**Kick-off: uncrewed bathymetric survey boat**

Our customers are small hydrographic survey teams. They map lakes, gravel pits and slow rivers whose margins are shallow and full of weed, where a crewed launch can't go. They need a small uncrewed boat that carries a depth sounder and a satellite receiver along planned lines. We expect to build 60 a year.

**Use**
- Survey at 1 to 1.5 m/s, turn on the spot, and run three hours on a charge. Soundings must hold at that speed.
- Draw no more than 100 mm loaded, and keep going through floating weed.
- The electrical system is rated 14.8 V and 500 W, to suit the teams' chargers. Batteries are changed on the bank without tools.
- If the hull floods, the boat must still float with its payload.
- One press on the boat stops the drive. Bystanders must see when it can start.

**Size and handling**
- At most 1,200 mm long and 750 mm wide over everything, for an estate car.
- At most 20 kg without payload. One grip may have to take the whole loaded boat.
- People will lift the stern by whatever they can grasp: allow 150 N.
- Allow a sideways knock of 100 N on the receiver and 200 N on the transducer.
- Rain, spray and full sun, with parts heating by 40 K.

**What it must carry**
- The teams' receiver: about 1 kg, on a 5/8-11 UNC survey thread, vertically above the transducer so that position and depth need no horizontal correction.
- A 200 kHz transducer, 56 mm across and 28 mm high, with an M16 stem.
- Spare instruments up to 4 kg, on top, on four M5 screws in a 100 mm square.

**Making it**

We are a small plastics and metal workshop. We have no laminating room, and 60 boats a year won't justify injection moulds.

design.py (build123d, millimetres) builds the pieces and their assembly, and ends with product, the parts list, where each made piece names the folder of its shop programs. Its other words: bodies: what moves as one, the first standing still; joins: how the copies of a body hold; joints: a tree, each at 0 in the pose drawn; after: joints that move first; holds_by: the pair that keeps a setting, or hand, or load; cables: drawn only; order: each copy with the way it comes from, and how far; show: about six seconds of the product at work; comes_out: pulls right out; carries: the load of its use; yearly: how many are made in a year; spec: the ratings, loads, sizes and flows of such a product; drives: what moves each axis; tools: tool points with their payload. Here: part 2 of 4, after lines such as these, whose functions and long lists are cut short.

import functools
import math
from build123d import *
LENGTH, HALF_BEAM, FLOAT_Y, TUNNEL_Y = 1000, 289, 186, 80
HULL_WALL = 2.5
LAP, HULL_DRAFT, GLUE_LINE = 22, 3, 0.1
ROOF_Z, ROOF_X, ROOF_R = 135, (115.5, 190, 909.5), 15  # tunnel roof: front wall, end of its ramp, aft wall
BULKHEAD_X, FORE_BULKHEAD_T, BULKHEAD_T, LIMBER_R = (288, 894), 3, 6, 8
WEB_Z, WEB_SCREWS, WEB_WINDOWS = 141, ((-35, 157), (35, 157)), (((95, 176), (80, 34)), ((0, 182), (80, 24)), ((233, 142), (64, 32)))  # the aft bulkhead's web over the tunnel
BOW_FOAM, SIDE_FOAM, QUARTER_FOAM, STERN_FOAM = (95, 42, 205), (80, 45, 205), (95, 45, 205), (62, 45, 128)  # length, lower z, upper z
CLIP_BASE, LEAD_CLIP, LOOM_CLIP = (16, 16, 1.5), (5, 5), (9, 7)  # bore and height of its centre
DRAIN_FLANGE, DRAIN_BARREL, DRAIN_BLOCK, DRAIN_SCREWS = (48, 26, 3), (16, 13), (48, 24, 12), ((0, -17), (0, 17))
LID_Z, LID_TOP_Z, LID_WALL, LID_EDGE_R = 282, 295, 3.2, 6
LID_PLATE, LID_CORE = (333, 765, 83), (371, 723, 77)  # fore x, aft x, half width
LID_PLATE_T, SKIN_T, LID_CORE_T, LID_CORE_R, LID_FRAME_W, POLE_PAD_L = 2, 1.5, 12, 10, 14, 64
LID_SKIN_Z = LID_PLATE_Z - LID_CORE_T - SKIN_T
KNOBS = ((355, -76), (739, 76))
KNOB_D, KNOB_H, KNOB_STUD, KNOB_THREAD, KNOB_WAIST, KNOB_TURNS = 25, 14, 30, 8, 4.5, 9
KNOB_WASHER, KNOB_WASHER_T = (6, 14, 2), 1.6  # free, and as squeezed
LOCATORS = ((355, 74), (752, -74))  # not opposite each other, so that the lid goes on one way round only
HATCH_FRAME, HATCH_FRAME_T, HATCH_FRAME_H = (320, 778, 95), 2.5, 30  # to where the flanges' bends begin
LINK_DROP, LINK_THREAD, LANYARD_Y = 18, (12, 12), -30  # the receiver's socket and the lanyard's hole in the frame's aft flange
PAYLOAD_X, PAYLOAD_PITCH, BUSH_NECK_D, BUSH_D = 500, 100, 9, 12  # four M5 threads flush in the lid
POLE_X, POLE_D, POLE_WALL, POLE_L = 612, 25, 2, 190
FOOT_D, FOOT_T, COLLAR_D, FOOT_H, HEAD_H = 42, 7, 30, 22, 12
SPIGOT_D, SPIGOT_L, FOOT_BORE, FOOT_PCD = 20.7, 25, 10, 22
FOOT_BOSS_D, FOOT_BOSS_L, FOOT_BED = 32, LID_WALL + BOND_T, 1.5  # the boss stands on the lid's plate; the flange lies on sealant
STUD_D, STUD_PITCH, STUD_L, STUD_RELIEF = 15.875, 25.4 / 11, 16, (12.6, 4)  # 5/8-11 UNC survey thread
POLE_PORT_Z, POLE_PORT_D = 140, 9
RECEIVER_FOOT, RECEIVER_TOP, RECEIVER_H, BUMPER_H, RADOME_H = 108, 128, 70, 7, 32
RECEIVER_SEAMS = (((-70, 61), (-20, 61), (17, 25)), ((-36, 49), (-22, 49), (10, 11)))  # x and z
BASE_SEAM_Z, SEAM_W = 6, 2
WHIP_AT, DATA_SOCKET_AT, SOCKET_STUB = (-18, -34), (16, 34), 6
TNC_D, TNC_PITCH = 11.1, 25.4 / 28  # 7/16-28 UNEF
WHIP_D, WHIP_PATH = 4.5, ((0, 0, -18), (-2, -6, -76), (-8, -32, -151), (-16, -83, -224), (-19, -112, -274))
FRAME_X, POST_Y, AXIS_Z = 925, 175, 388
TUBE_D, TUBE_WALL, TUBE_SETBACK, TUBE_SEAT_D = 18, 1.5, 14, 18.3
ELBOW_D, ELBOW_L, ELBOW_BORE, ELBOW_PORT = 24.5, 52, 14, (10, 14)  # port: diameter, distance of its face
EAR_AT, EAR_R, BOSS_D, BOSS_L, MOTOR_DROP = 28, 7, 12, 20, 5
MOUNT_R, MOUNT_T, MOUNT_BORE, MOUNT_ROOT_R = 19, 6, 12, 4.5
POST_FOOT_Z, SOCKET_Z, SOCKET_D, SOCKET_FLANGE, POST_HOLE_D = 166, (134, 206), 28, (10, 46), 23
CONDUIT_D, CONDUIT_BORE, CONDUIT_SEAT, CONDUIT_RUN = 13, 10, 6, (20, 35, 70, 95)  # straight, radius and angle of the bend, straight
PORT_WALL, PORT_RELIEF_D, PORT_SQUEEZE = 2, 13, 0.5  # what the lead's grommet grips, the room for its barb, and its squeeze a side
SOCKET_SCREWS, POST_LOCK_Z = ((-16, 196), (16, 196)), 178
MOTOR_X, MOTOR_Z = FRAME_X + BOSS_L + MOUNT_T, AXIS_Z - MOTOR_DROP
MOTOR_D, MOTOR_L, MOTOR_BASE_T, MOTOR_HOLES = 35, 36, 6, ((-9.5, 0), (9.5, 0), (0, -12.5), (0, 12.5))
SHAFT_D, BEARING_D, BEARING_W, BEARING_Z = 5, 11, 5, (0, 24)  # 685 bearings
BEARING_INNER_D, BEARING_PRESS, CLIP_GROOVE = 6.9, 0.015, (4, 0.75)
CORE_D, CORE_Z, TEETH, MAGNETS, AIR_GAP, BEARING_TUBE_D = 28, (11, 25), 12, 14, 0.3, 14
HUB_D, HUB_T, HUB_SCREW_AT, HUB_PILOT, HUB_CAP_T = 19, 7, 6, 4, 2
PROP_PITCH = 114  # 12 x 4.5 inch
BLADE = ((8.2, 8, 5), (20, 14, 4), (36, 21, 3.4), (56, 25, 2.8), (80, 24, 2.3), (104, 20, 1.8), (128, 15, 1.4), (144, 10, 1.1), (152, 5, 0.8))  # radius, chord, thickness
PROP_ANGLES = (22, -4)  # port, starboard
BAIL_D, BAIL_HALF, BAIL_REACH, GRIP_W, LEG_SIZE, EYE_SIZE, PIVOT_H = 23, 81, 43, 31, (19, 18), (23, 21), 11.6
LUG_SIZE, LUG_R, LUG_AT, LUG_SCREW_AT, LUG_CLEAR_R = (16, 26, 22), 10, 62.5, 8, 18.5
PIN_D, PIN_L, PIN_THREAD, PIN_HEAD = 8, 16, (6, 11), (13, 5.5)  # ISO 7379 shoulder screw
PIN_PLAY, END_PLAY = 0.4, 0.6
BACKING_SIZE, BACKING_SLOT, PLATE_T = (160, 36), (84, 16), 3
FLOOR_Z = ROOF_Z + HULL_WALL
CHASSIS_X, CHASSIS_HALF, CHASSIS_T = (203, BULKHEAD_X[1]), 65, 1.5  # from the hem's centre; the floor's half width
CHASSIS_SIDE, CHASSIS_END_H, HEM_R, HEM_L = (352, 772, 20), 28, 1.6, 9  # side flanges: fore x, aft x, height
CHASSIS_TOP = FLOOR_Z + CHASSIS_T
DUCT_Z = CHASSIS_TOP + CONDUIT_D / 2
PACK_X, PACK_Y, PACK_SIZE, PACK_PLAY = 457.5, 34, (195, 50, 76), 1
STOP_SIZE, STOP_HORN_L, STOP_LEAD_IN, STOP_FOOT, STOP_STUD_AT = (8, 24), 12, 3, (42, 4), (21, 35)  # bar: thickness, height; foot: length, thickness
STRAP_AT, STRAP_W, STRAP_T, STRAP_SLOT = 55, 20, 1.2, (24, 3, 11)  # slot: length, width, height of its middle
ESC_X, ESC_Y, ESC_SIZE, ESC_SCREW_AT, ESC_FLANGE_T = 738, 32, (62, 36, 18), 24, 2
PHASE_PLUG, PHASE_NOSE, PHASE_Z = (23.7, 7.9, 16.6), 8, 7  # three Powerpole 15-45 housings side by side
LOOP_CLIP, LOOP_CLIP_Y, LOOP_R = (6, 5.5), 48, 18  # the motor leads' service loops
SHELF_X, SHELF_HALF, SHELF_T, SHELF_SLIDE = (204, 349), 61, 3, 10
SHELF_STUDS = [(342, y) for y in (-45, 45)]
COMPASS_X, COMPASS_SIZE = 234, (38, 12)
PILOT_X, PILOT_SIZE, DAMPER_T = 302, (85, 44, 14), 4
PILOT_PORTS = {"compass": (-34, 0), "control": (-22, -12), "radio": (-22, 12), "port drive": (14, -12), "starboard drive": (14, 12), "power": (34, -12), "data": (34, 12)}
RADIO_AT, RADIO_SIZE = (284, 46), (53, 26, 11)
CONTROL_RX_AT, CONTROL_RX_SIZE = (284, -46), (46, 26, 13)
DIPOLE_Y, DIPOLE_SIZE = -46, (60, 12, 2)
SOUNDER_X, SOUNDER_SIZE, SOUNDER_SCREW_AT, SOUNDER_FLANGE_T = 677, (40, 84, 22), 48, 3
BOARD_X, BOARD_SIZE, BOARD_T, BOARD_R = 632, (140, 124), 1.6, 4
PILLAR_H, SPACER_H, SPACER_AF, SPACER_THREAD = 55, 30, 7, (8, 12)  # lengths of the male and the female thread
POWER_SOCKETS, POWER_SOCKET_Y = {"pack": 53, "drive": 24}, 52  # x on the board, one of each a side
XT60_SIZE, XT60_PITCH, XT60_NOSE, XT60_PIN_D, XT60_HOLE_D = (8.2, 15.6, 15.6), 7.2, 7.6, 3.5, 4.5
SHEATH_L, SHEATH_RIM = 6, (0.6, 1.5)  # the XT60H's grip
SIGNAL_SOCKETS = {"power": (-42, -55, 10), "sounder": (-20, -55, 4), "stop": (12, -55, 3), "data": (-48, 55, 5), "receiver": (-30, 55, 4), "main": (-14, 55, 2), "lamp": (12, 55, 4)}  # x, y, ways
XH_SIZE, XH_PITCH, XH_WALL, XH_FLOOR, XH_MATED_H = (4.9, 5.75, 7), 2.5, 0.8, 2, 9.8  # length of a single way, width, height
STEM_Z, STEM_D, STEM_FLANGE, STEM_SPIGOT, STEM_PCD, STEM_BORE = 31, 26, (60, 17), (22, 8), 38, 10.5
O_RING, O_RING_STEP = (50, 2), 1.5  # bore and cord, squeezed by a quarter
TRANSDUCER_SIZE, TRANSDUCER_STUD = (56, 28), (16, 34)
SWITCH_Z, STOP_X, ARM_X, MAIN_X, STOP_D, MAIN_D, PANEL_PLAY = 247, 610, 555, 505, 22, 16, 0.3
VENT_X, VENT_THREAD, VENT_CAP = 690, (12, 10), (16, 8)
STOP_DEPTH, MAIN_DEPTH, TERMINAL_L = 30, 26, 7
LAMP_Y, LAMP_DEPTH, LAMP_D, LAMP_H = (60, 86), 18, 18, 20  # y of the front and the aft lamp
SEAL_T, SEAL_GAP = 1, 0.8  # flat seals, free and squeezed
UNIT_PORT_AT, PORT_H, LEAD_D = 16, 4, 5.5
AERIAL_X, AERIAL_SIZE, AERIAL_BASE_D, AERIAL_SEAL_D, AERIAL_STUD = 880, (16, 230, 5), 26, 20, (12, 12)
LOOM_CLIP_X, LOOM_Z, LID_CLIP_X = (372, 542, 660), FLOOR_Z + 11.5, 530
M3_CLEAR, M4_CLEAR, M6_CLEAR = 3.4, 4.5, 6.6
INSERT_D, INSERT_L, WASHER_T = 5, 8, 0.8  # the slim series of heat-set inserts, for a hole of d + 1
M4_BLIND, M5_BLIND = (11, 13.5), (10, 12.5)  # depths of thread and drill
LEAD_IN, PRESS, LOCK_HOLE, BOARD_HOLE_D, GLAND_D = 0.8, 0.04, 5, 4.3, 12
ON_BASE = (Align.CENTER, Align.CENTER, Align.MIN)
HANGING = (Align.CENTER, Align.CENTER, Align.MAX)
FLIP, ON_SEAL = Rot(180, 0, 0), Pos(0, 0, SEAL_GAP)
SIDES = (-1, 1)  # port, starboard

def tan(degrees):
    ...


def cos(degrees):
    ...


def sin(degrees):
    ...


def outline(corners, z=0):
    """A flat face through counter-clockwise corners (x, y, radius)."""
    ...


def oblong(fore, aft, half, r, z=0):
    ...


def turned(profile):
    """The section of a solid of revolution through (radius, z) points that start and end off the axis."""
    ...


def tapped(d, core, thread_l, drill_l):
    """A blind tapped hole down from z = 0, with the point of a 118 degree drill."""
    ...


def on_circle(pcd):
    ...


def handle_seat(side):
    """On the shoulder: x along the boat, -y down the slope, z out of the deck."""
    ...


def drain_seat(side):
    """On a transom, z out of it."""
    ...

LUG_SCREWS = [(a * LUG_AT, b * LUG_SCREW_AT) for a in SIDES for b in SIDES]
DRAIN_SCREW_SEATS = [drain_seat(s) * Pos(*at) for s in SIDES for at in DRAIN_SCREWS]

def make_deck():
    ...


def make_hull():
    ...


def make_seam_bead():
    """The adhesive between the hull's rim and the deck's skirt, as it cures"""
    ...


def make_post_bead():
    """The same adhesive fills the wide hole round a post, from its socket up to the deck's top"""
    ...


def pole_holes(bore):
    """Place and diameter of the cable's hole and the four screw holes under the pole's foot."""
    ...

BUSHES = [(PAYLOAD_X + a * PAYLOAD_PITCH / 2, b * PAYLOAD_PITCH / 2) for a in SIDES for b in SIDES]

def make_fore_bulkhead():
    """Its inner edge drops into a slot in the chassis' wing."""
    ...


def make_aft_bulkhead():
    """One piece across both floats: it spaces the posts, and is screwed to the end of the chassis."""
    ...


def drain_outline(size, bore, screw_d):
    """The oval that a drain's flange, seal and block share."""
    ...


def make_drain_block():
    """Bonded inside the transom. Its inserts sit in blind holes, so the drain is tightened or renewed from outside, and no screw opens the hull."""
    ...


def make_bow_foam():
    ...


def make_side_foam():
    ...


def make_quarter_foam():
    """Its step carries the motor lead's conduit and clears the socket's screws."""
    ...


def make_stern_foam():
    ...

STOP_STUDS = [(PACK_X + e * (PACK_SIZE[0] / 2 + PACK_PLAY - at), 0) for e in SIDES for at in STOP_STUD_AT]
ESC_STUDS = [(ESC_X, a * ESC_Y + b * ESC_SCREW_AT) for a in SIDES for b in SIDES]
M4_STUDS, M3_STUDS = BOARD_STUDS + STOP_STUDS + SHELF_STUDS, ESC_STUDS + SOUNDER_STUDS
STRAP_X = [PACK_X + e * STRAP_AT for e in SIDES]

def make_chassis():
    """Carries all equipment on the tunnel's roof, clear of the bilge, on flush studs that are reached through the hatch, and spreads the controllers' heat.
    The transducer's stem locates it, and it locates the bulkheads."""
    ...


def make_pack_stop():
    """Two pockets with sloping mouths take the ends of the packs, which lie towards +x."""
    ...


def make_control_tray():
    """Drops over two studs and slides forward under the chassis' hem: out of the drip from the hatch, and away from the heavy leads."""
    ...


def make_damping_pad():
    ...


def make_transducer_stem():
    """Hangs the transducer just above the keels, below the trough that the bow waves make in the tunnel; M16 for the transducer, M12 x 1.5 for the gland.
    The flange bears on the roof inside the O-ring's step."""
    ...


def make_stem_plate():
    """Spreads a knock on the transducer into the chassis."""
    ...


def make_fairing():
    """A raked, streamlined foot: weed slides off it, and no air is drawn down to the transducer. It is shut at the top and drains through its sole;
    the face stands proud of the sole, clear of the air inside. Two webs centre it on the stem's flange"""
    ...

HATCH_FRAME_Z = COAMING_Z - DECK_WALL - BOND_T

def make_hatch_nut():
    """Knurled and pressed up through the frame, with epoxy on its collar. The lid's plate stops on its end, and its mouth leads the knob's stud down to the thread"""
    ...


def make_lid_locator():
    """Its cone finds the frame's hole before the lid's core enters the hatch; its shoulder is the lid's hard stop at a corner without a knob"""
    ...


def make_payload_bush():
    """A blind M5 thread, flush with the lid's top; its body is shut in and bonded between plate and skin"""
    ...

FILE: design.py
def make_handle():
    """A bail about the x axis, lying towards -y."""
    cheek = LUG_AT + LUG_SIZE[0] / 2 + END_PLAY
    arch = Edge.make_ellipse(BAIL_HALF, BAIL_REACH, start_angle=180, end_angle=360)
    with BuildPart() as handle:
        for share in (0, 0.5, 1):
            swell, heading = sin(180 * share), arch % share
            with BuildSketch(Plane(arch @ share, x_dir=heading.cross(Vector(0, 0, 1)), z_dir=heading)):
                Ellipse((LEG_SIZE[0] + (GRIP_W - LEG_SIZE[0]) * swell) / 2, (LEG_SIZE[1] + (BAIL_D - LEG_SIZE[1]) * swell) / 2)
        sweep(path=arch, multisection=True)
        for s in SIDES:
            start, end = (s * BAIL_HALF + e * EYE_SIZE[0] / 2 for e in SIDES)
            revolve(outline([(start, 0, 0), (end, 0, 0), (end, EYE_SIZE[1] / 2, 3), (start, EYE_SIZE[1] / 2, 3)]), Axis.X)
        Cylinder(LUG_CLEAR_R, 2 * cheek, rotation=(0, 90, 0), mode=Mode.SUBTRACT)
        Cylinder((PIN_D + PIN_PLAY) / 2, 3 * BAIL_HALF, rotation=(0, 90, 0), mode=Mode.SUBTRACT)
        for s in SIDES:
            with Locations(Location((s * (cheek + PIN_L - 2 * END_PLAY), 0, 0), (0, s * 90, 0))):
                Cylinder(PIN_HEAD[0] / 2 + 0.5, BAIL_D, align=ON_BASE, mode=Mode.SUBTRACT)
    return handle.part


def make_handle_lug():
    length, width, height = LUG_SIZE
    with BuildPart() as lug:
        Box(length, width, height, align=ON_BASE)
        fillet(lug.edges().filter_by(Axis.X).group_by(Axis.Z)[-1], LUG_R)
        with Locations(Location((length / 2, 0, PIVOT_H), (0, 90, 0))):
            Hole(PIN_THREAD[0] / 2)
        with Locations(*(Location((0, s * LUG_SCREW_AT, 0), (180, 0, 0)) for s in SIDES)):
            add(tapped(4, 3.3, *M4_BLIND), mode=Mode.SUBTRACT)
    return lug.part


def make_handle_plate():
    """Backs both lugs of a handle under the deck"""
    with BuildPart() as plate:
        with BuildSketch():
            RectangleRounded(*BACKING_SIZE, 8)
            SlotOverall(*BACKING_SLOT, mode=Mode.SUBTRACT)
            with Locations(*LUG_SCREWS):
                Circle(M4_CLEAR / 2, mode=Mode.SUBTRACT)
        extrude(amount=PLATE_T)
    return plate.part


def lid_layer(plan, thickness, holes, windows=()):
    """Plate, core and skin make a closed box under the lid: it carries the pole, and presses the gasket all round from two knobs"""
    with BuildPart() as layer:
        extrude(oblong(*plan, LID_CORE_R), thickness)
        for window in windows:
            extrude(oblong(*window, LID_CORE_R), thickness, mode=Mode.SUBTRACT)
        for at, d in holes:
            with Locations(at):
                Hole(d / 2)
    return layer.part


def make_lid_plate():
    """Tapped M6 under each knob, which keeps its waisted stud captive. The cable's hole stands back behind those of foot and block."""
    return lid_layer(LID_PLATE, LID_PLATE_T, [*((at, 6) for at in KNOBS), *((at, 4) for at in LOCATORS), *pole_holes(FOOT_BORE + 2), *((at, BUSH_NECK_D + 2 * GLUE_LINE) for at in BUSHES)])


def make_lid_core():
    fore, aft, half = LID_CORE[0] + LID_FRAME_W, LID_CORE[1] - LID_FRAME_W, LID_CORE[2] - LID_FRAME_W
    return lid_layer(LID_CORE, LID_CORE_T, [((POLE_X, 0), FOOT_BOSS_D + 0.5)], [(fore, POLE_X - POLE_PAD_L / 2, half), (POLE_X + POLE_PAD_L / 2, aft, half)])


def make_lid_skin():
    return lid_layer(LID_CORE, SKIN_T, pole_holes(POLE_PORT_D))


BLOCK_BORE = POLE_PORT_D + 2


def make_pole_block():
    """Fills the core under the pole's foot, so that the four screws clamp nothing but metal"""
    with BuildPart() as block:
        Cylinder(FOOT_BOSS_D / 2, LID_CORE_T, align=ON_BASE)
        chamfer(block.edges().group_by(Axis.Z)[-1], LEAD_IN / 2)
        Hole(BLOCK_BORE / 2)
        with Locations(*on_circle(FOOT_PCD)):
            Hole(M4_CLEAR / 2)
    return block.part


def foot_boss_profile():
    """Radius and height, from the flange's underside down to the face that stands on the lid's plate."""
    return [(FOOT_BOSS_D / 2, FOOT_BED), (FOOT_BOSS_D / 2, LEAD_IN / 2 - FOOT_BOSS_L), ((FOOT_BOSS_D - LEAD_IN) / 2, -FOOT_BOSS_L)]


def pole_foot_profile():
    """Radius and height, from the spigot's end down to the flange's underside."""
    top, cone = FOOT_H + SPIGOT_L, (FOOT_D - COLLAR_D) / 2
    return [(SPIGOT_D / 2 - LEAD_IN, top), (SPIGOT_D / 2, top - LEAD_IN), (SPIGOT_D / 2, FOOT_H), (POLE_D / 2, FOOT_H), (COLLAR_D / 2, FOOT_H - (COLLAR_D - POLE_D) / 2),
            (COLLAR_D / 2, FOOT_T - 2 + cone), (FOOT_D / 2, FOOT_T - 2), (FOOT_D / 2, FOOT_BED)]


def make_pole_foot():
    with BuildPart() as foot:
        revolve(turned(pole_foot_profile() + foot_boss_profile()), Axis.Z)
        Hole(FOOT_BORE / 2)
        with Locations(*(Location((*at, -FOOT_BOSS_L), (180, 0, 0)) for at in on_circle(FOOT_PCD))):
            add(tapped(4, 3.3, *M4_BLIND), mode=Mode.SUBTRACT)
    return foot.part


def make_pole_tube():
    with BuildPart() as tube:
        Cylinder(POLE_D / 2, POLE_L, align=ON_BASE)
        Hole(POLE_D / 2 - POLE_WALL)
        with Locations(Location((0, 0, POLE_PORT_Z), (-90, 0, 0))):
            Cylinder(POLE_PORT_D / 2, POLE_D, align=ON_BASE, mode=Mode.SUBTRACT)
    return tube.part


def make_pole_head():
    """The collar that the receiver seats on, with its 5/8-11 UNC stud."""
    top, relief_d, relief_l = HEAD_H + STUD_L, *STUD_RELIEF
    with BuildPart() as head:
        revolve(turned([(relief_d / 2, top), (STUD_D / 2, top - (STUD_D - relief_d) / 2), (STUD_D / 2, HEAD_H + relief_l), (relief_d / 2, HEAD_H + relief_l), (relief_d / 2, HEAD_H),
                        (COLLAR_D / 2 - LEAD_IN, HEAD_H), (COLLAR_D / 2, HEAD_H - LEAD_IN), (COLLAR_D / 2, LEAD_IN), (COLLAR_D / 2 - LEAD_IN, 0),
                        (SPIGOT_D / 2, 0), (SPIGOT_D / 2, LEAD_IN - SPIGOT_L), (SPIGOT_D / 2 - LEAD_IN, -SPIGOT_L)]), Axis.Z)
    return head.part


# ================================================================ stern frame
POST_L, CROSSBAR_L = AXIS_Z - TUBE_SETBACK - POST_FOOT_Z, 2 * (POST_Y - TUBE_SETBACK)
POST_LOCKS = ((POST_L + TUBE_SETBACK - EAR_AT, 1), (POST_LOCK_Z - POST_FOOT_Z, -1))  # along the tube; aft or fore wall
CROSSBAR_LOCKS = ((EAR_AT - TUBE_SETBACK, 1), (CROSSBAR_L + TUBE_SETBACK - EAR_AT, 1))


def frame_tube(length, locks):
    """A tube with holes in one wall, which the tips of the screws lock into."""
    with BuildPart() as tube:
        Cylinder(TUBE_D / 2, length, align=ON_BASE)
        Hole(TUBE_D / 2 - TUBE_WALL)
        with Locations(*(Location((0, 0, z), (0, 90 * way, 0)) for z, way in locks)):
            Cylinder(LOCK_HOLE / 2, TUBE_D, align=ON_BASE, mode=Mode.SUBTRACT)
    return tube.part


def make_post():
    return frame_tube(POST_L, POST_LOCKS)


def make_crossbar():
    return frame_tube(CROSSBAR_L, CROSSBAR_LOCKS)


def elbow(side):
    """Joins a post to the crossbar, carries the motor mount on two bosses and takes the motor's lead in at its outer side."""
    sleeves = (Rot(180, 0, 0), Rot(90 * side, 0, 0))
    ears = [Location(at, (0, 90, 0)) for at in ((0, 0, -EAR_AT), (0, -side * EAR_AT, 0))]
    with BuildPart() as corner:
        for way in sleeves:
            with Locations(way):
                Cylinder(ELBOW_D / 2, ELBOW_L, align=ON_BASE)
        with Locations(Rot(-90 * side, 0, 0)):
            Cylinder(ELBOW_D / 2 - 3, ELBOW_PORT[1], align=ON_BASE)
        Sphere(ELBOW_D / 2 + 0.5, rotation=(0, 90, 0))
        with Locations(*ears):
            Cylinder(BOSS_D / 2, BOSS_L, align=ON_BASE)
            Cylinder(M4_CLEAR / 2, BOSS_L, align=ON_BASE, mode=Mode.SUBTRACT)
        with Locations(*(ear * Pos(0, 0, BOSS_L) for ear in ears)):
            Cylinder(INSERT_D / 2, INSERT_L + 1, align=HANGING, mode=Mode.SUBTRACT)
        bore, seat = ELBOW_BORE / 2, TUBE_SEAT_D / 2
        for way in sleeves:
            revolve(way * turned([(bore, 0), (bore, TUBE_SETBACK), (seat, TUBE_SETBACK), (seat, ELBOW_L - LEAD_IN), (seat + LEAD_IN, ELBOW_L)]), Axis.Z.located(way), mode=Mode.SUBTRACT)
        Sphere(bore + 1.5, rotation=(0, 90, 0), mode=Mode.SUBTRACT)
        with Locations(Rot(-90 * side, 0, 0)):
            Cylinder(ELBOW_PORT[0] / 2, ELBOW_D, align=ON_BASE, mode=Mode.SUBTRACT)
            Cylinder(PORT_RELIEF_D / 2, ELBOW_PORT[1] - PORT_WALL, align=ON_BASE, mode=Mode.SUBTRACT)
    return corner.part


def make_port_elbow():
    return elbow(-1)


def make_starboard_elbow():
    return elbow(1)


def make_post_socket():
    """Bolted to the aft bulkhead, it takes the post's foot and the thrust's moment; a swept duct turns the motor lead forward into its conduit"""
    reach, (low, high), (flange_t, flange_w) = FRAME_X - BULKHEAD_X[1] - BULKHEAD_T, SOCKET_Z, SOCKET_FLANGE
    with BuildPart() as socket:
        with BuildSketch(Plane.XY.offset(low)):
            Circle(SOCKET_D / 2)
            Rectangle(reach, SOCKET_D, align=(Align.MAX, Align.CENTER))
            with Locations((-reach, 0)):
                Rectangle(flange_t, flange_w, align=(Align.MIN, Align.CENTER))
        extrude(amount=high - low)
        bore, seat = ELBOW_BORE / 2, TUBE_SEAT_D / 2
        revolve(turned([(CONDUIT_BORE / 2 - 2, POST_FOOT_Z - 5), (bore + 1, POST_FOOT_Z), (seat, POST_FOOT_Z), (seat, high - LEAD_IN), (seat + LEAD_IN, high)]), Axis.Z, mode=Mode.SUBTRACT)
        with BuildSketch(Plane.XY.offset(POST_FOOT_Z)):
            Circle(CONDUIT_BORE / 2)
        revolve(axis=Axis((DUCT_Z - POST_FOOT_Z, 0, POST_FOOT_Z), (0, 1, 0)), revolution_arc=90, mode=Mode.SUBTRACT)
        with Locations(Location((-reach, 0, DUCT_Z), (0, 90, 0))):
            Cylinder((CONDUIT_D + 0.3) / 2, CONDUIT_SEAT, align=ON_BASE, mode=Mode.SUBTRACT)
        with Locations(*(Location((-reach, y, z), (0, 90, 0)) for y, z in SOCKET_SCREWS)):
            Cylinder(INSERT_D / 2, flange_t, align=ON_BASE, mode=Mode.SUBTRACT)
        with Locations(Location((-reach, 0, POST_LOCK_Z), (0, 90, 0))):
            Cylinder(INSERT_D / 2, reach, align=ON_BASE, mode=Mode.SUBTRACT)
    return socket.part


MOUNT_EARS = ((EAR_AT - MOTOR_DROP, 0), (-MOTOR_DROP, EAR_AT))


def make_motor_mount():
    """z is the motor's axis; the ears lie along the post and the crossbar. The holes are those of a 35 mm outrunner: M3, 19 by 25."""
    with BuildPart() as mount:
        with BuildSketch() as plan:
            Circle(MOUNT_R)
            for ear in MOUNT_EARS:
                SlotCenterPoint(Vector(ear) / 2, ear, 2 * EAR_R)
            fillet([v for v in plan.vertices() if abs(math.hypot(v.X, v.Y) - MOUNT_R) < 0.01], MOUNT_ROOT_R)
        extrude(amount=MOUNT_T)
        Hole(MOUNT_BORE / 2)
        with Locations(*MOUNT_EARS):
            Hole(M4_CLEAR / 2)
        with Locations(*MOTOR_HOLES):
            Hole(M3_CLEAR / 2)
    return mount.part


# ================================================================ bought: motor and propeller
def make_motor_base():
    """The outrunner's base and bearing tube."""
    with BuildPart() as base:
        Cylinder(MOTOR_D / 2, MOTOR_BASE_T, align=ON_BASE)
        chamfer(base.edges().group_by(Axis.Z)[0], 1.5)
        Cylinder(BEARING_TUBE_D / 2, BEARING_Z[1] + BEARING_W, align=ON_BASE)
        Hole(BEARING_D / 2 - 0.8)
        with Locations(*((0, 0, z) for z in BEARING_Z)):
            Cylinder((BEARING_D - BEARING_PRESS) / 2, BEARING_W, align=ON_BASE, mode=Mode.SUBTRACT)
        with Locations(*MOTOR_HOLES):
            Hole(1.5)
        with Locations(*on_circle(MOTOR_D - 11)):
            Hole(3)
    return base.part


def make_motor_stator():
    """Twelve wound teeth"""
    low, high = CORE_Z
    with BuildPart() as stator:
        with BuildSketch(Plane.XY.offset(low)):
            Circle(CORE_D / 2)
            Circle(CORE_D / 2 - 1, mode=Mode.SUBTRACT)
            with PolarLocations(CORE_D / 2, TEETH, 180 / TEETH):
                Rectangle(4, 1.5, mode=Mode.SUBTRACT)
            Circle(BEARING_TUBE_D / 2 + 1.5)
            with PolarLocations(CORE_D / 2 - 3.5, TEETH):
                Rectangle(6, 2)
            Circle(BEARING_TUBE_D / 2, mode=Mode.SUBTRACT)
        extrude(amount=high - low)
        with Locations((0, 0, (low + high) / 2)), PolarLocations(CORE_D / 2 - 3.2, TEETH):
            Box(3.4, 4.2, high - low + 5)
    return stator.part


def make_motor_bell():
    """The rotor: iron can, fourteen magnets, vented end cap with the propeller's pilot and two M3 holes, and the shaft, drawn as one"""
    cap_z, magnet_r, can_r = MOTOR_L - 5, CORE_D / 2 + AIR_GAP, MOTOR_D / 2 - 1.3
    with BuildPart() as bell:
        revolve(turned([(MOTOR_D / 2, MOTOR_BASE_T + 1), (MOTOR_D / 2, MOTOR_L - 4), (MOTOR_D / 2 - 4, MOTOR_L)]), Axis.Z)
        Cylinder(can_r, cap_z, align=ON_BASE, mode=Mode.SUBTRACT)
        with BuildSketch(Plane.XY.offset(CORE_Z[0])):
            with PolarLocations(magnet_r, MAGNETS):
                Rectangle(can_r - magnet_r + 0.3, 5, align=(Align.MIN, Align.CENTER))
        extrude(amount=CORE_Z[1] - CORE_Z[0])
        with Locations((0, 0, MOTOR_L)):
            with PolarLocations(11.5, 6, 30):
                Hole(2.5, 6)
            with Locations(*((0, s * HUB_SCREW_AT) for s in SIDES)):
                Hole(1.5, 6)
            Cylinder(HUB_PILOT / 2, HUB_T - 2, align=ON_BASE)
        shaft, groove, clip = SHAFT_D / 2, CLIP_GROOVE[0] / 2, -CLIP_GROOVE[1]
        revolve(turned([(shaft - 0.3, -2.5), (shaft, -2.2), (shaft, clip), (groove, clip), (groove, 0), (shaft, 0), (shaft, BEARING_Z[1] + BEARING_W),
                        (BEARING_INNER_D / 2, BEARING_Z[1] + BEARING_W), (BEARING_INNER_D / 2, cap_z)]), Axis.Z)
    return bell.part


def ring(bore, outside, width):
    with BuildPart() as part:
        Cylinder(outside / 2, width, align=ON_BASE)
        Hole(bore / 2)
    return part.part


def make_bearing_inner_ring():
    """The balls and seals between the two rings are left out"""
    return ring(SHAFT_D, BEARING_INNER_D, BEARING_W)


def make_bearing_outer_ring():
    return ring(BEARING_INNER_D + 0.2, BEARING_D, BEARING_W)


def make_shaft_clip():
    with BuildPart() as clip:
        with BuildSketch():
            Circle(4.5)
            Circle(CLIP_GROOVE[0] / 2, mode=Mode.SUBTRACT)
            Rectangle(5, 3.3, align=(Align.MIN, Align.CENTER), mode=Mode.SUBTRACT)
        extrude(amount=0.7)
    return clip.part


def propeller(hand):
    """Blades along y; it blows towards +z when it turns about +z (hand 1) or against it (hand -1)."""
    def aerofoil(r, chord, thick):
        angle = min(math.degrees(math.atan(PROP_PITCH / (2 * math.pi * r))), 1.1 * r - 5, 24)
        along, up = Vector(hand * cos(angle), 0, sin(angle)), Vector(hand * sin(angle), 0, -cos(angle))
        at = lambda c, t: Vector(0, r, HUB_T / 2) + along * (chord * (c - 0.45)) + up * (thick * t)
        return Wire([Edge.make_spline([at(0, 0), at(0.1, 0.42), at(0.35, 0.6), at(0.7, 0.35), at(1, -0.1)], parameters=[0, 0.15, 0.4, 0.7, 1]),
                     Edge.make_spline([at(1, -0.1), at(0.7, -0.25), at(0.35, -0.4), at(0.1, -0.32), at(0, 0)], parameters=[0, 0.3, 0.6, 0.85, 1])])

    blade = Solid.make_loft([aerofoil(*row) for row in BLADE])
    with BuildPart() as prop:
        Cylinder(HUB_D / 2, HUB_T, align=ON_BASE)
        with PolarLocations(0, 2):
            add(blade)
        Hole((HUB_PILOT + 0.05) / 2)
        with Locations(*((0, s * HUB_SCREW_AT) for s in SIDES)):
            Hole(1.6)
    return prop.part


def make_port_propeller():
    return propeller(1)


def make_starboard_propeller():
    return propeller(-1)


def make_hub_cap():
    with BuildPart() as cap:
        Cylinder(HUB_D / 2, HUB_CAP_T, align=ON_BASE)
        Hole(HUB_PILOT / 2)
        with Locations(*((0, s * HUB_SCREW_AT) for s in SIDES)):
            Hole(M3_CLEAR / 2)
    return cap.part


# ================================================================ bought: receiver and electronics
def receiver_section(across, z):
    return oblong(-across / 2, across / 2, across / 2, 0.36 * across, z)


def make_receiver():
    """Case with its key panel ahead, battery door aft, two seams that sweep down each side and one round the base, sockets below and a 5/8-11 UNC nut."""
    lean = math.degrees(math.atan((RECEIVER_TOP - RECEIVER_FOOT) / 2 / RECEIVER_H))
    with BuildPart() as seam:
        with BuildSketch(Plane.XZ):
            with BuildLine():
                for corners in RECEIVER_SEAMS:
                    FilletPolyline(*corners, radius=25)
            trace(line_width=SEAM_W)
            with Locations((0, BASE_SEAM_Z)):
                Rectangle(2 * RECEIVER_TOP, SEAM_W / 2)
        extrude(amount=RECEIVER_TOP, both=True)
        loft([receiver_section(RECEIVER_FOOT - SEAM_W, 0), receiver_section(RECEIVER_TOP - SEAM_W, RECEIVER_H)], mode=Mode.SUBTRACT)
    with BuildPart() as case:
        loft([receiver_section(RECEIVER_FOOT, 0), receiver_section(RECEIVER_TOP, RECEIVER_H)])
        fillet(case.edges().group_by(Axis.Z)[0], 4)
        add(seam.part, mode=Mode.SUBTRACT)
        for s in SIDES:
            with BuildSketch(Location((s * (RECEIVER_FOOT / 2 + 32 * tan(lean)), 0, 32), (0, s * (90 + lean), 0))):
                RectangleRounded(44, 50, 7)
            extrude(amount=3, both=True)
        with Locations(Location((-(RECEIVER_FOOT / 2 + 32 * tan(lean)), 0, 32), (0, -90 - lean, 0))), GridLocations(1, 22, 1, 2):
            Cylinder(6, 4.5, align=ON_BASE)
        with Locations(WHIP_AT, DATA_SOCKET_AT):
            Cylinder(TNC_D / 2, SOCKET_STUB, align=HANGING)
        Cylinder(STUD_D / 2, STUD_L + 3, align=ON_BASE, mode=Mode.SUBTRACT)
    return case.part


def make_receiver_bumper():
    with BuildPart() as bumper:
        extrude(receiver_section(RECEIVER_TOP + 2, RECEIVER_H), BUMPER_H)
        chamfer(bumper.edges().group_by(Axis.Z)[0], 1)
    return bumper.part


def make_receiver_radome():
    low = RECEIVER_H + BUMPER_H
    with BuildPart() as radome:
        loft([receiver_section(RECEIVER_TOP + 2 - less, low + RADOME_H * up) for less, up in ((0, 0), (2, 0.25), (10, 0.5), (22, 0.74), (38, 0.92), (62, 1))])
    return radome.part


def make_receiver_whip():
    """The receiver's UHF whip hangs from a TNC plug and springs aside past the lid's edge."""
    path = Edge.make_spline(WHIP_PATH, tangents=[(0, 0, -1), Vector(WHIP_PATH[-1]) - Vector(WHIP_PATH[-2])])
    with BuildPart() as whip:
        with BuildSketch(Plane.XY.offset(WHIP_PATH[0][2])):
            Circle(WHIP_D / 2)
        sweep(path=path)
        Cylinder(7, -WHIP_PATH[0][2] + 2, align=HANGING)
        Cylinder(TNC_D / 2, SOCKET_STUB, align=HANGING, mode=Mode.SUBTRACT)
        with Locations(WHIP_PATH[-1]):
            Sphere(WHIP_D / 2 + 1.5)
    return whip.part

def case(size, ports=(), ears=None):
    """A bought unit's housing. ports: (x, y) of keyed sockets in its top; ears: (hole's distance along y, thickness)."""
    with BuildPart() as unit:
        with BuildSketch():
            RectangleRounded(*size[:2], 3)
        extrude(amount=size[2])
        chamfer(unit.edges().group_by(Axis.Z)[-1], 1)
        for at in ports:
            with Locations((*at, size[2])):
                Box(5, 9, PORT_H, align=ON_BASE)
        if ears:
            with BuildSketch():
                SlotCenterToCenter(2 * ears[0], 12, rotation=90)
                with Locations(*((0, s * ears[0]) for s in SIDES)):
                    Circle(M3_CLEAR / 2, mode=Mode.SUBTRACT)
            extrude(amount=ears[1])
    return unit.part


def make_battery():
    return case(PACK_SIZE)


def make_battery_strap():
    """Looped through the chassis' slots and drawn tight over both packs."""
    inner, outer, slot_z = CHASSIS_HALF + CHASSIS_T, CHASSIS_HALF + 2 * CHASSIS_T, STRAP_SLOT[2] + STRAP_SLOT[1] / 2
    shoulder, top, t = PACK_Y + PACK_SIZE[1] / 2, CHASSIS_T + PACK_SIZE[2], STRAP_T
    half = [(shoulder, top), (outer, CHASSIS_SIDE[2]), (outer, slot_z), (inner, slot_z), (inner, CHASSIS_SIDE[2]), (inner - t, CHASSIS_SIDE[2]),
            (inner - t, slot_z - t), (outer + t, slot_z - t), (outer + t, CHASSIS_SIDE[2]), (shoulder + t, top + t)]
    with BuildPart() as strap:
        extrude(Plane.YZ * Face(Wire.make_polygon(half + [(-y, z) for y, z in half[::-1]])), STRAP_W / 2, both=True)
    return strap.part


PHASE_SEAT = Location(Plane((ESC_SIZE[0] / 2, 0, PHASE_Z), x_dir=(0, 1, 0), z_dir=(1, 0, 0)))


def phase_section(inset):
    x, y, bevel = PHASE_PLUG[0] / 2 - inset, PHASE_PLUG[1] / 2 - inset, 2
    return outline([(-x, -y, 0), (x - bevel, -y, 0), (x, bevel - y, 0), (x, y - bevel, 0), (x - bevel, y, 0), (-x, y, 0)])


def make_speed_controller():
    body = case(ESC_SIZE, ears=(ESC_SCREW_AT, ESC_FLANGE_T))
    with BuildPart() as esc:
        add(body)
        with Locations((20 - ESC_SIZE[0] / 2, 0, ESC_SIZE[2])), GridLocations(1, 5, 1, 6):
            Box(ESC_SIZE[0], 3, 6, align=(Align.MIN, Align.CENTER, Align.MAX), mode=Mode.SUBTRACT)
        extrude(PHASE_SEAT * phase_section(0.8), -PHASE_NOSE - 1, mode=Mode.SUBTRACT)
    return esc.part


def make_controller_plug():
    """The lead's three contacts are crimped on and tested on the bench. They pass elbow, post and conduit bare, and click into this housing above the hatch."""
    with BuildPart() as plug:
        extrude(phase_section(0), PHASE_PLUG[2])
        extrude(phase_section(0.8 - PRESS / 2), -PHASE_NOSE)
    return plug.part


def conduit_path():
    """From its seat in the post's socket: forward, then inboard (towards -y) to the hatch's end."""
    first, radius, angle, last = CONDUIT_RUN
    bent = lambda a: Vector(-first - radius * sin(a), radius * (cos(a) - 1))
    return Wire([Edge.make_line((0, 0), bent(0)), Edge.make_three_point_arc(bent(0), bent(angle / 2), bent(angle)),
                 Edge.make_line(bent(angle), bent(angle) - Vector(cos(angle), sin(angle)) * last)])


def make_conduit():
    with BuildPart() as conduit:
        with BuildSketch(Plane.YZ):
            Circle(CONDUIT_D / 2)
            Circle(CONDUIT_BORE / 2, mode=Mode.SUBTRACT)
        sweep(path=conduit_path())
    return conduit.part


LINK_FLANGE, LINK_COUPLING, LINK_PLUG = (16, 3), (8, 6), (12, 34)  # M8 x 1 circular connector, IEC 61076-2-104


def make_link_socket():
    with BuildPart() as socket:
        Cylinder(LINK_THREAD[0] / 2, LINK_THREAD[1], align=HANGING)
        Cylinder(LINK_FLANGE[0] / 2, LINK_FLANGE[1], align=ON_BASE)
        Cylinder(LINK_COUPLING[0] / 2, LINK_FLANGE[1] + LINK_COUPLING[1], align=ON_BASE)
    return socket.part


def make_link_plug():
    """Wired after the receiver's lead has been drawn through pole and lid."""
    d, length = LINK_PLUG
    with BuildPart() as plug:
        revolve(turned([(d / 2, 0), (d / 2, length - 8), (d / 2 - 2.5, length)]), Axis.Z)
        Cylinder(LINK_COUPLING[0] / 2, LINK_COUPLING[1] + 1, align=ON_BASE, mode=Mode.SUBTRACT)
    return plug.part


def make_control_aerial():
    """A flat dipole behind the plastic wall, high up and ahead of the lid's metal."""
    with BuildPart() as aerial:
        extrude(oblong(-DIPOLE_SIZE[0] / 2, DIPOLE_SIZE[0] / 2, DIPOLE_SIZE[1] / 2, 2), DIPOLE_SIZE[2])
    return aerial.part


def make_autopilot():
    return case(PILOT_SIZE, PILOT_PORTS.values())


def make_telemetry_radio():
    return case(RADIO_SIZE, [(s * UNIT_PORT_AT, 0) for s in SIDES])


def make_control_receiver():
    return case(CONTROL_RX_SIZE, [(s * UNIT_PORT_AT, 0) for s in SIDES])


def make_sounder():
    return case(SOUNDER_SIZE, [(0, s * UNIT_PORT_AT) for s in SIDES], (SOUNDER_SCREW_AT, SOUNDER_FLANGE_T))


def make_compass():
    with BuildPart() as compass:
        Cylinder(COMPASS_SIZE[0] / 2, COMPASS_SIZE[1], align=ON_BASE)
        fillet(compass.edges().group_by(Axis.Z)[-1], 4)
    return compass.part


def make_transducer():
    with BuildPart() as transducer:
        Cylinder(TRANSDUCER_SIZE[0] / 2, TRANSDUCER_SIZE[1], align=HANGING)
        fillet(transducer.edges().group_by(Axis.Z)[-1], 12)
        fillet(transducer.edges().group_by(Axis.Z)[0], 2)
        Cylinder(TRANSDUCER_STUD[0] / 2, TRANSDUCER_STUD[1], align=ON_BASE)
    return transducer.part


def make_telemetry_aerial():
    """A nut under the deck draws its round base down on a flat seal; the coax is potted in the stud."""
    with BuildPart() as aerial:
        with BuildSketch():
            SlotOverall(AERIAL_SIZE[1], AERIAL_SIZE[0], rotation=90)
        extrude(amount=AERIAL_SIZE[2])
        fillet(aerial.edges().group_by(Axis.Z)[-1], 3)
        Cone(AERIAL_BASE_D / 2, AERIAL_SEAL_D / 2, AERIAL_SIZE[2], align=ON_BASE)
        Cylinder(AERIAL_SEAL_D / 2 + 1, SEAL_GAP, align=ON_BASE, mode=Mode.SUBTRACT)
        with Locations((0, 0, SEAL_GAP)):
            Cylinder(AERIAL_STUD[0] / 2, AERIAL_STUD[1] + SEAL_GAP, align=HANGING)
    return aerial.part


def xt60_section(inset, z):
    """Keyed by two bevelled corners at the minus pole, towards +y."""
    x, y, bevel = XT60_SIZE[0] / 2 - inset, XT60_SIZE[1] / 2 - inset, 2.6 - inset / 2
    return outline([(-x, -y, 0), (x, -y, 0), (x, y - bevel, 0), (x - bevel, y, 0), (bevel - x, y, 0), (-x, y - bevel, 0)], z)


def xt60(male, way):
    """Half of an XT60 pair: its back on z = 0, its mouth up (way 1, with tails for a board) or down (way -1)."""
    back, up = XT60_SIZE[2] - XT60_NOSE, (0, 0, way)
    with BuildPart() as half:
        extrude(xt60_section(0, 0), XT60_SIZE[2] if male else back, dir=up)
        extrude(xt60_section(0.7 if male else 0.8, way * back), XT60_NOSE, dir=up, mode=Mode.SUBTRACT if male else Mode.ADD)
        with Locations((0, 0, way * (back + 1 if male else XT60_SIZE[2] - 2))), GridLocations(0, XT60_PITCH, 1, 2):
            Cylinder((XT60_PIN_D + male * PRESS) / 2, XT60_NOSE + 2, mode=Mode.ADD if male else Mode.SUBTRACT)
        if way > 0:
            with GridLocations(0, XT60_PITCH, 1, 2):
                Cylinder(XT60_HOLE_D / 2 - 0.1, 2 * BOARD_T, align=HANGING)
    return half.part


def make_pack_plug():
    """An XT60H: a sheath with a rim covers its soldered joints, and is what the fingers pull on."""
    half, (rim_w, rim_h) = xt60(False, -1), SHEATH_RIM
    with BuildPart() as plug:
        add(half)
        extrude(xt60_section(0, 0), SHEATH_L)
        extrude(xt60_section(-rim_w, SHEATH_L - rim_h), rim_h)
    return plug.part


def xh_socket(ways):
    length = XH_SIZE[0] + (ways - 1) * XH_PITCH
    with BuildPart() as socket:
        Box(length, *XH_SIZE[1:], align=ON_BASE)
        with Locations((0, 0, XH_FLOOR)):
            Box(length - 2 * XH_WALL, XH_SIZE[1] - 2 * XH_WALL, XH_SIZE[2], align=ON_BASE, mode=Mode.SUBTRACT)
        with Locations((0, XH_SIZE[1] / 2, XH_FLOOR)), GridLocations((ways - 1) * XH_PITCH, 0, 2, 1):
            Box(1.2, 3 * XH_WALL, XH_SIZE[2], align=ON_BASE, mode=Mode.SUBTRACT)
    return socket.part


def xh_plug(ways):
    """In its socket's coordinates; two ribs key it."""
    length = XH_SIZE[0] + (ways - 1) * XH_PITCH
    with BuildPart() as plug:
        with Locations((0, 0, XH_FLOOR)):
            Box(length - 2 * XH_WALL + PRESS, XH_SIZE[1] - 2 * XH_WALL + PRESS, XH_MATED_H - XH_FLOOR, align=ON_BASE)
        with Locations((0, XH_SIZE[1] / 2 - XH_WALL, XH_FLOOR + 1)), GridLocations((ways - 1) * XH_PITCH, 0, 2, 1):
            Box(0.8, 2 * XH_WALL, XH_MATED_H - XH_FLOOR - 1, align=ON_BASE)
    return plug.part


def panel_switch(d, head, depth):
    """A sealed switch: bezel and head above z = 0, threaded barrel and two terminals below."""
    with BuildPart() as switch:
        revolve(turned([(d / 2, -depth), (d / 2, 0), *head]), Axis.Z)
        with Locations(*((s * d / 4, 0, -depth) for s in SIDES)):
            Box(0.8, 4, TERMINAL_L, align=HANGING)
    return switch.part


def make_stop_button():
    return panel_switch(STOP_D, [(14, 0), (14, 6), (10, 7), (10, 13), (17, 13), (17, 18), (14, 21), (7, 23)], STOP_DEPTH)


def make_push_switch():
    return panel_switch(MAIN_D, [(10, 0), (10, 2), (8.5, 3.5), (6, 3.5), (6, 5)], MAIN_DEPTH)


def make_armed_lamp():
    """Two flash while the propellers can start. The aft one's dome faces them and the crossbar, and is seen from both sides and from above; the front one's is seen from ahead"""
    body = panel_switch(MAIN_D, [(10, 0), (10, 3), (LAMP_D / 2, 3), (LAMP_D / 2, LAMP_H)], LAMP_DEPTH)
    with BuildPart() as lamp:
        add(body)
        fillet(lamp.edges().group_by(Axis.Z)[-1], LAMP_D / 2 - 1)
    return lamp.part


# ================================================================ bought: fasteners and fittings
def make_knob():
    """Captive DIN 6336 star knob: the stud is waisted behind its M6 thread."""
    with BuildPart() as knob:
        revolve(turned([(6, 0), (6, 4), (KNOB_D / 2, KNOB_H - 6), (KNOB_D / 2, KNOB_H - 2), (KNOB_D / 2 - 3, KNOB_H)]), Axis.Z)
        with PolarLocations(KNOB_D / 2 + 1.5, 7):
            Hole(3.5)
        revolve(turned([(KNOB_WAIST / 2, 0), (KNOB_WAIST / 2, KNOB_THREAD - KNOB_STUD), (3, KNOB_THREAD - KNOB_STUD), (3, 0.6 - KNOB_STUD), (2.4, -KNOB_STUD)]), Axis.Z)
    return knob.part


def screw(d, length):
    """ISO 4762."""
    head_d, key = {3: (5.5, 2.5), 4: (7, 3)}[d]
    with BuildPart() as part:
        revolve(turned([(0.38 * d, -length), (d / 2, 0.12 * d - length), (d / 2, 0), (head_d / 2, 0), (head_d / 2, 0.9 * d), (head_d / 2 - 0.1 * d, d)]), Axis.Z)
        with BuildSketch(Plane.XY.offset(d)):
            RegularPolygon(key / 2, 6, major_radius=False)
        extrude(amount=-0.55 * d, mode=Mode.SUBTRACT)
    return part.part


def make_handle_pin():
    """ISO 7379 shoulder screw; z = 0 is the shoulder's end."""
    major, length = PIN_THREAD[0] / 2, PIN_THREAD[1]
    with BuildPart() as pin:
        revolve(turned([(major - 0.6, -length), (major, 0.6 - length), (major, 0), (PIN_D / 2, 0), (PIN_D / 2, PIN_L), (PIN_HEAD[0] / 2, PIN_L), (PIN_HEAD[0] / 2, PIN_L + PIN_HEAD[1])]), Axis.Z)
        with BuildSketch(Plane.XY.offset(PIN_L + PIN_HEAD[1])):
            RegularPolygon(2, 6, major_radius=False)
        extrude(amount=-3.3, mode=Mode.SUBTRACT)
    return pin.part


def nut(d, across_flats, height):
    with BuildPart() as part:
        with BuildSketch():
            RegularPolygon(across_flats / 2, 6, major_radius=False)
            Circle(d / 2, mode=Mode.SUBTRACT)
        extrude(amount=height)
    return part.part


def lock_nut(d):
    """ISO 10511."""
    across_flats, hexagon_h, height = {3: (5.5, 2.4, 4), 4: (7, 3.2, 5)}[d]
    body = nut(d, across_flats, hexagon_h)
    with BuildPart() as lock:
        add(body)
        Cylinder(across_flats / 2 - 0.2, height, align=ON_BASE)
        Hole(d / 2)
    return lock.part


def stud(d, length):
    """Self-clinching, with its head flush at z = 0."""
    with BuildPart() as part:
        revolve(turned([(d / 2, 0), (d / 2, length - 0.12 * d), (0.38 * d, length)]), Axis.Z)
    return part.part


def hex_spacer(height, male):
    """M4, tapped at its top; its foot is tapped too, or has a stud."""
    with BuildPart() as spacer:
        with BuildSketch():
            RegularPolygon(SPACER_AF / 2, 6, major_radius=False)
        extrude(amount=height)
        with Locations((0, 0, height)):
            Hole(2, SPACER_THREAD[1])
        if male:
            Cylinder(2, SPACER_THREAD[0], align=HANGING)
        else:
            Cylinder(2, SPACER_THREAD[1], align=ON_BASE, mode=Mode.SUBTRACT)
    return spacer.part


def make_o_ring():
    with BuildPart() as seal:
        Torus(sum(O_RING) / 2, O_RING[1] / 2)
    return seal.part


def make_vent():
    """A membrane under a hexagon cap lets the hull breathe as the sun heats it, and keeps the water out."""
    (d, length), (cap_d, cap_h) = VENT_THREAD, VENT_CAP
    with BuildPart() as vent:
        revolve(turned([(d / 2, -length), (d / 2, 0), (cap_d / 2, 0), (cap_d / 2, cap_h - 1.5), (cap_d / 2 - 1.5, cap_h)]), Axis.Z)
        with BuildSketch():
            RegularPolygon(cap_d / 2 + 0.5, 6, major_radius=False)
        extrude(amount=cap_h / 2)
        Cylinder(d / 4, length, align=HANGING, mode=Mode.SUBTRACT)
    return vent.part


def cable_clip(bore, height):
    """Its cables run along x."""
    with BuildPart() as holder:
        Box(*CLIP_BASE, align=ON_BASE)
        with Locations(Location((0, 0, height), (0, 90, 0))):
            Cylinder(height - 1, CLIP_BASE[0] / 2)
            Hole(bore / 2)
    return holder.part


def insert(length):
    with BuildPart() as part:
        Cylinder(INSERT_D / 2, length, align=HANGING)
        Hole(2)
    return part.part


def make_gland():
    with BuildPart() as gland:
        revolve(turned([(GLAND_D / 2, -8), (GLAND_D / 2, 5.5), (8.35, 5.5), (8.35, 16), (7.9, 17.2), (6, 22)]), Axis.Z)
        with BuildSketch():
            RegularPolygon(7.5, 6, major_radius=False)
        extrude(amount=3.5)
        Hole(3.25)
    return gland.part


def grommet(hole, bore, head_d, grip, squeeze=0.2):
    """A push-in rubber grommet with its head on z = 0 and a barb behind the wall that it grips."""
    with BuildPart() as part:
        revolve(turned([(hole / 2 - 0.5, -grip - 2), (hole / 2 + squeeze + 0.4, -grip - 0.3), (hole / 2 + squeeze, -grip), (hole / 2 + squeeze, 0), (head_d / 2, 0), (head_d / 2, 1.5), (head_d / 2 - 2, 3)]), Axis.Z)
        Hole(bore / 2)
    return part.part


def make_lid_grommet():
    """Its sleeve lines the cable's way through block and plate."""
    head = grommet(POLE_PORT_D, 4, 12, SKIN_T)
    with BuildPart() as sleeved:
        add(head)
        Cylinder(POLE_PORT_D / 2 - 1, LID_TOP_Z - LID_SKIN_Z, align=HANGING)
        Hole(2)
    return sleeved.part


def make_drain_socket():
    """Two screws through its flange squeeze the seal and keep it from turning with the plug."""
    oval = drain_outline(DRAIN_FLANGE, 10, M4_CLEAR)
    with BuildPart() as socket:
        extrude(oval, DRAIN_FLANGE[2])
        chamfer(socket.faces().sort_by(Axis.Z)[-1].outer_wire().edges(), 1)
        Cylinder(DRAIN_BARREL[0] / 2, DRAIN_BARREL[1], align=HANGING)
        Hole(5)
    return socket.part


def make_drain_seal():
    oval = drain_outline(DRAIN_FLANGE, DRAIN_BARREL[0], M4_CLEAR)
    with BuildPart() as seal:
        extrude(oval, SEAL_T)
    return seal.part


def make_drain_plug():
    with BuildPart() as plug:
        revolve(turned([(4.4, -10), (5, -9.4), (5, 0), (9, 0), (9, 2.5)]), Axis.Z)
        Box(16, 3, 9, align=ON_BASE)
    return plug.part


# ================================================================ places
def motor_seat(side):
    """On the motor's base, z aft along its axis."""
    return Location((MOTOR_X, side * POST_Y, MOTOR_Z), (0, 90, 0))


def rotor_seat(side, z=0):
    return motor_seat(side) * Location((0, 0, z), (0, 0, PROP_ANGLES[side > 0]))


def mount_seat(side):
    """The starboard mount is the port one turned over."""
    return motor_seat(side) * (Pos(0, 0, -MOUNT_T) if side < 0 else Rot(180, 0, 0))


def ear_seats(side):
    return [motor_seat(side) * Pos(x, -side * y) for x, y in MOUNT_EARS]


def across(x, y, way=1):
    """A place whose x runs to starboard (way 1) or to port (way -1) and whose y is up."""
    return Location(Plane((x, y, 0), x_dir=(0, way, 0), z_dir=(way, 0, 0)))


def socket_screws(side):
    """On the aft bulkhead's fore face, z forward: the two fixing screws, then the post's lock."""
    return [Location((BULKHEAD_X[1], side * POST_Y + y, z), (0, -90, 0)) for y, z in (*SOCKET_SCREWS, (0, POST_LOCK_Z))]


def power_seat(name, side):
    return Location((BOARD_X + POWER_SOCKETS[name], side * POWER_SOCKET_Y, BOARD_TOP), (0, 0, 90 - 90 * side))


def signal_seat(name):
    x, y, _ = SIGNAL_SOCKETS[name]
    return Location((BOARD_X + x, y, BOARD_TOP), (0, 0, 180 * (y < 0)))


def foam_seat(side, x):
    """For the middle of a block."""
    return across(x, side * FLOAT_Y, side)


def conduit_seat(side):
    return Location((BULKHEAD_X[1] + BULKHEAD_T + CONDUIT_SEAT, side * POST_Y, DUCT_Z), (90 - 90 * side, 0, 0))


def port_seat(side):
    """On an elbow's port, z outboard."""
    return Location((FRAME_X, side * (POST_Y + ELBOW_PORT[1]), AXIS_Z), (-90 * side, 0, 0))


def loop_seat(side):
    """Behind the hatch frame's aft flange: z aft, x inboard."""
    return Location(Plane((HATCH_FRAME[1] + 2 * HATCH_FRAME_T, side * LOOP_CLIP_Y, HATCH_FRAME_Z - LINK_DROP), x_dir=(0, -side, 0), z_dir=(1, 0, 0)))


def pin_seat(side, end):
    return handle_seat(side) * Location((end * (LUG_AT + LUG_SIZE[0] / 2), 0, PIVOT_H), (0, 90 * end, 0))


SHELF_TOP, BOARD_Z = CHASSIS_TOP + SHELF_T, CHASSIS_TOP + PILLAR_H
BOARD_TOP = BOARD_Z + BOARD_T
COVER_Z = BOARD_TOP + SPACER_H
XT60_MATED_H = 2 * XT60_SIZE[2] - XT60_NOSE
SIDE_FOAM_X = (BULKHEAD_X[0] + FORE_BULKHEAD_T + SIDE_FOAM[0] / 2, BULKHEAD_X[1] - QUARTER_FOAM[0] - SIDE_FOAM[0] / 2)
WEB_SEATS = [Location((BULKHEAD_X[1], y, z), (0, -90, 0)) for y, z in WEB_SCREWS]
LOOM_Y = CHASSIS_HALF + 2 * CHASSIS_T
ON_DRAIN = ON_SEAL * Pos(0, 0, DRAIN_FLANGE[2])

if __name__ == "__main__":
    fore_bulkhead, bow_foam, side_foam, quarter_foam, stern_foam = make_fore_bulkhead(), make_bow_foam(), make_side_foam(), make_quarter_foam(), make_stern_foam()
    pack_stop, battery, strap, esc, controller_plug = make_pack_stop(), make_battery(), make_battery_strap(), make_speed_controller(), make_controller_plug()
    conduit, post_bead, pack_plug, push_switch, armed_lamp = make_conduit(), make_post_bead(), make_pack_plug(), make_push_switch(), make_armed_lamp()
    handle, lug, handle_plate, handle_pin = make_handle(), make_handle_lug(), make_handle_plate(), make_handle_pin()
    hatch_nut, knob, locator, bush, post, post_socket, mount = make_hatch_nut(), make_knob(), make_lid_locator(), make_payload_bush(), make_post(), make_post_socket(), make_motor_mount()
    motor_base, stator, bell, hub_cap = make_motor_base(), make_motor_stator(), make_motor_bell(), make_hub_cap()
    inner_ring, outer_ring, clip = make_bearing_inner_ring(), make_bearing_outer_ring(), make_shaft_clip()
    long_insert, short_insert = insert(INSERT_L), insert(BULKHEAD_T)
    drain_block, drain_seal, drain_socket, drain_plug = make_drain_block(), make_drain_seal(), make_drain_socket(), make_drain_plug()
    m3x10, m3x14, m4x8, m4x14, m4x16, m4x20, m4x25 = (screw(*size) for size in ((3, 10), (3, 14), (4, 8), (4, 14), (4, 16), (4, 20), (4, 25)))
    m3_stud, m4_stud, m3_nut, m4_nut, pillar, spacer = stud(3, 10), stud(4, 12), lock_nut(3), lock_nut(4), hex_spacer(PILLAR_H, False), hex_spacer(SPACER_H, True)
    washer, knob_washer, loom_clip = ring(4.3, 9, WASHER_T), ring(*KNOB_WASHER), cable_clip(*LOOM_CLIP)
    sockets, plugs = ({name: half(ways) for name, (_, _, ways) in SIGNAL_SOCKETS.items()} for half in (xh_socket, xh_plug))

    assembly = Compound(children=[
        Location() * make_hull(),  # Hull-1
        Location() * make_deck(),  # Deck-1
        Location() * make_seam_bead(),  # Seam bead-1
        *[across(BULKHEAD_X[0] + FORE_BULKHEAD_T / 2, 0, s) * fore_bulkhead for s in SIDES],  # Fore bulkhead
        across(BULKHEAD_X[1] + BULKHEAD_T / 2, 0) * make_aft_bulkhead(),  # Aft bulkhead-1
        *[at * short_insert for at in WEB_SEATS],  # Web insert
        *[at * Pos(0, 0, CHASSIS_T) * m4x8 for at in WEB_SEATS],  # Web screw
        *[foam_seat(s, BULKHEAD_X[0] - BOW_FOAM[0] / 2) * bow_foam for s in SIDES],  # Bow foam
        *[foam_seat(s, x) * side_foam for s in SIDES for x in SIDE_FOAM_X],  # Side foam
        *[foam_seat(s, BULKHEAD_X[1] - QUARTER_FOAM[0] / 2) * quarter_foam for s in SIDES],  # Quarter foam
        *[foam_seat(s, BULKHEAD_X[1] + BULKHEAD_T + STERN_FOAM[0] / 2) * stern_foam for s in SIDES],  # Stern foam
        *[drain_seat(s) * Pos(0, 0, -HULL_WALL) * drain_block for s in SIDES],  # Drain block
        *[at * Pos(0, 0, -HULL_WALL) * long_insert for at in DRAIN_SCREW_SEATS],  # Drain insert
        *[drain_seat(s) * drain_seal for s in SIDES],  # Drain seal
        *[drain_seat(s) * ON_SEAL * drain_socket for s in SIDES],  # Drain socket
        *[at * ON_DRAIN * washer for at in DRAIN_SCREW_SEATS],  # Drain washer
        *[at * ON_DRAIN * Pos(0, 0, WASHER_T) * m4x14 for at in DRAIN_SCREW_SEATS],  # Drain screw
        *[drain_seat(s) * ON_DRAIN * ring(10, 18, SEAL_T) for s in SIDES],  # Drain plug seal
        *[drain_seat(s) * ON_DRAIN * ON_SEAL * drain_plug for s in SIDES],  # Drain plug

        Location((0, 0, FLOOR_Z)) * make_chassis(),  # Chassis-1
        *[Location((*at, FLOOR_Z)) * m4_stud for at in M4_STUDS],  # Chassis stud
        *[Location((*at, FLOOR_Z)) * m3_stud for at in M3_STUDS],  # Unit stud
        *[Location((x, s * LOOM_Y, LOOM_Z), (-90 * s, 0, 0)) * loom_clip for s in SIDES for x in LOOM_CLIP_X],  # Loom clip
        *[Location((PACK_X + e * (PACK_SIZE[0] / 2 + PACK_PLAY), 0, CHASSIS_TOP), (0, 0, 90 + 90 * e)) * pack_stop for e in SIDES],  # Pack stop
        *[Location((*at, CHASSIS_TOP + STOP_FOOT[1])) * washer for at in STOP_STUDS],  # Pack stop washer
        *[Location((*at, CHASSIS_TOP + STOP_FOOT[1] + WASHER_T)) * m4_nut for at in STOP_STUDS],  # Pack stop nut
        *[Location((PACK_X, s * PACK_Y, CHASSIS_TOP)) * battery for s in SIDES],  # Battery
        *[Location((x, 0, FLOOR_Z)) * strap for x in STRAP_X],  # Battery strap
        *[Location((ESC_X, s * ESC_Y, CHASSIS_TOP)) * esc for s in SIDES],  # Speed controller
        *[Location((*at, CHASSIS_TOP + ESC_FLANGE_T)) * m3_nut for at in ESC_STUDS],  # Controller nut
        *[Location((ESC_X, s * ESC_Y, CHASSIS_TOP)) * PHASE_SEAT * controller_plug for s in SIDES],  # Controller plug

        Location((POLE_X, 0, STEM_Z)) * make_transducer_stem(),  # Transducer stem-1
        Location((POLE_X, 0, ROOF_Z - O_RING_STEP / 2)) * make_o_ring(),  # Stem O-ring-1
        Location((POLE_X, 0, CHASSIS_TOP)) * make_stem_plate(),  # Stem plate-1
        *[Location((POLE_X + x, y, CHASSIS_TOP + PLATE_T)) * m4x16 for x, y in on_circle(STEM_PCD)],  # Stem screw
        Location((POLE_X, 0, ROOF_Z + STEM_SPIGOT[1])) * ring(GLAND_D, 16, SEAL_T),  # Gland seal-1
        Location((POLE_X, 0, ROOF_Z + STEM_SPIGOT[1])) * ON_SEAL * make_gland(),  # Gland-1
        Location((POLE_X, 0, STEM_Z - SEAL_T)) * ring(TRANSDUCER_STUD[0], 24, SEAL_T),  # Transducer seal-1
        Location((POLE_X, 0, STEM_Z - SEAL_GAP)) * make_transducer(),  # Transducer-1
        Location((POLE_X, 0, 0)) * make_fairing(),  # Fairing-1

        Location((0, 0, CHASSIS_TOP)) * make_control_tray(),  # Control tray-1
        *[Location((*at, SHELF_TOP)) * washer for at in SHELF_STUDS],  # Control tray washer
        *[Location((*at, SHELF_TOP + WASHER_T)) * m4_nut for at in SHELF_STUDS],  # Control tray nut
        Location((COMPASS_X, 0, SHELF_TOP)) * make_compass(),  # Compass-1
        Location((PILOT_X, 0, SHELF_TOP)) * make_damping_pad(),  # Damping pad-1
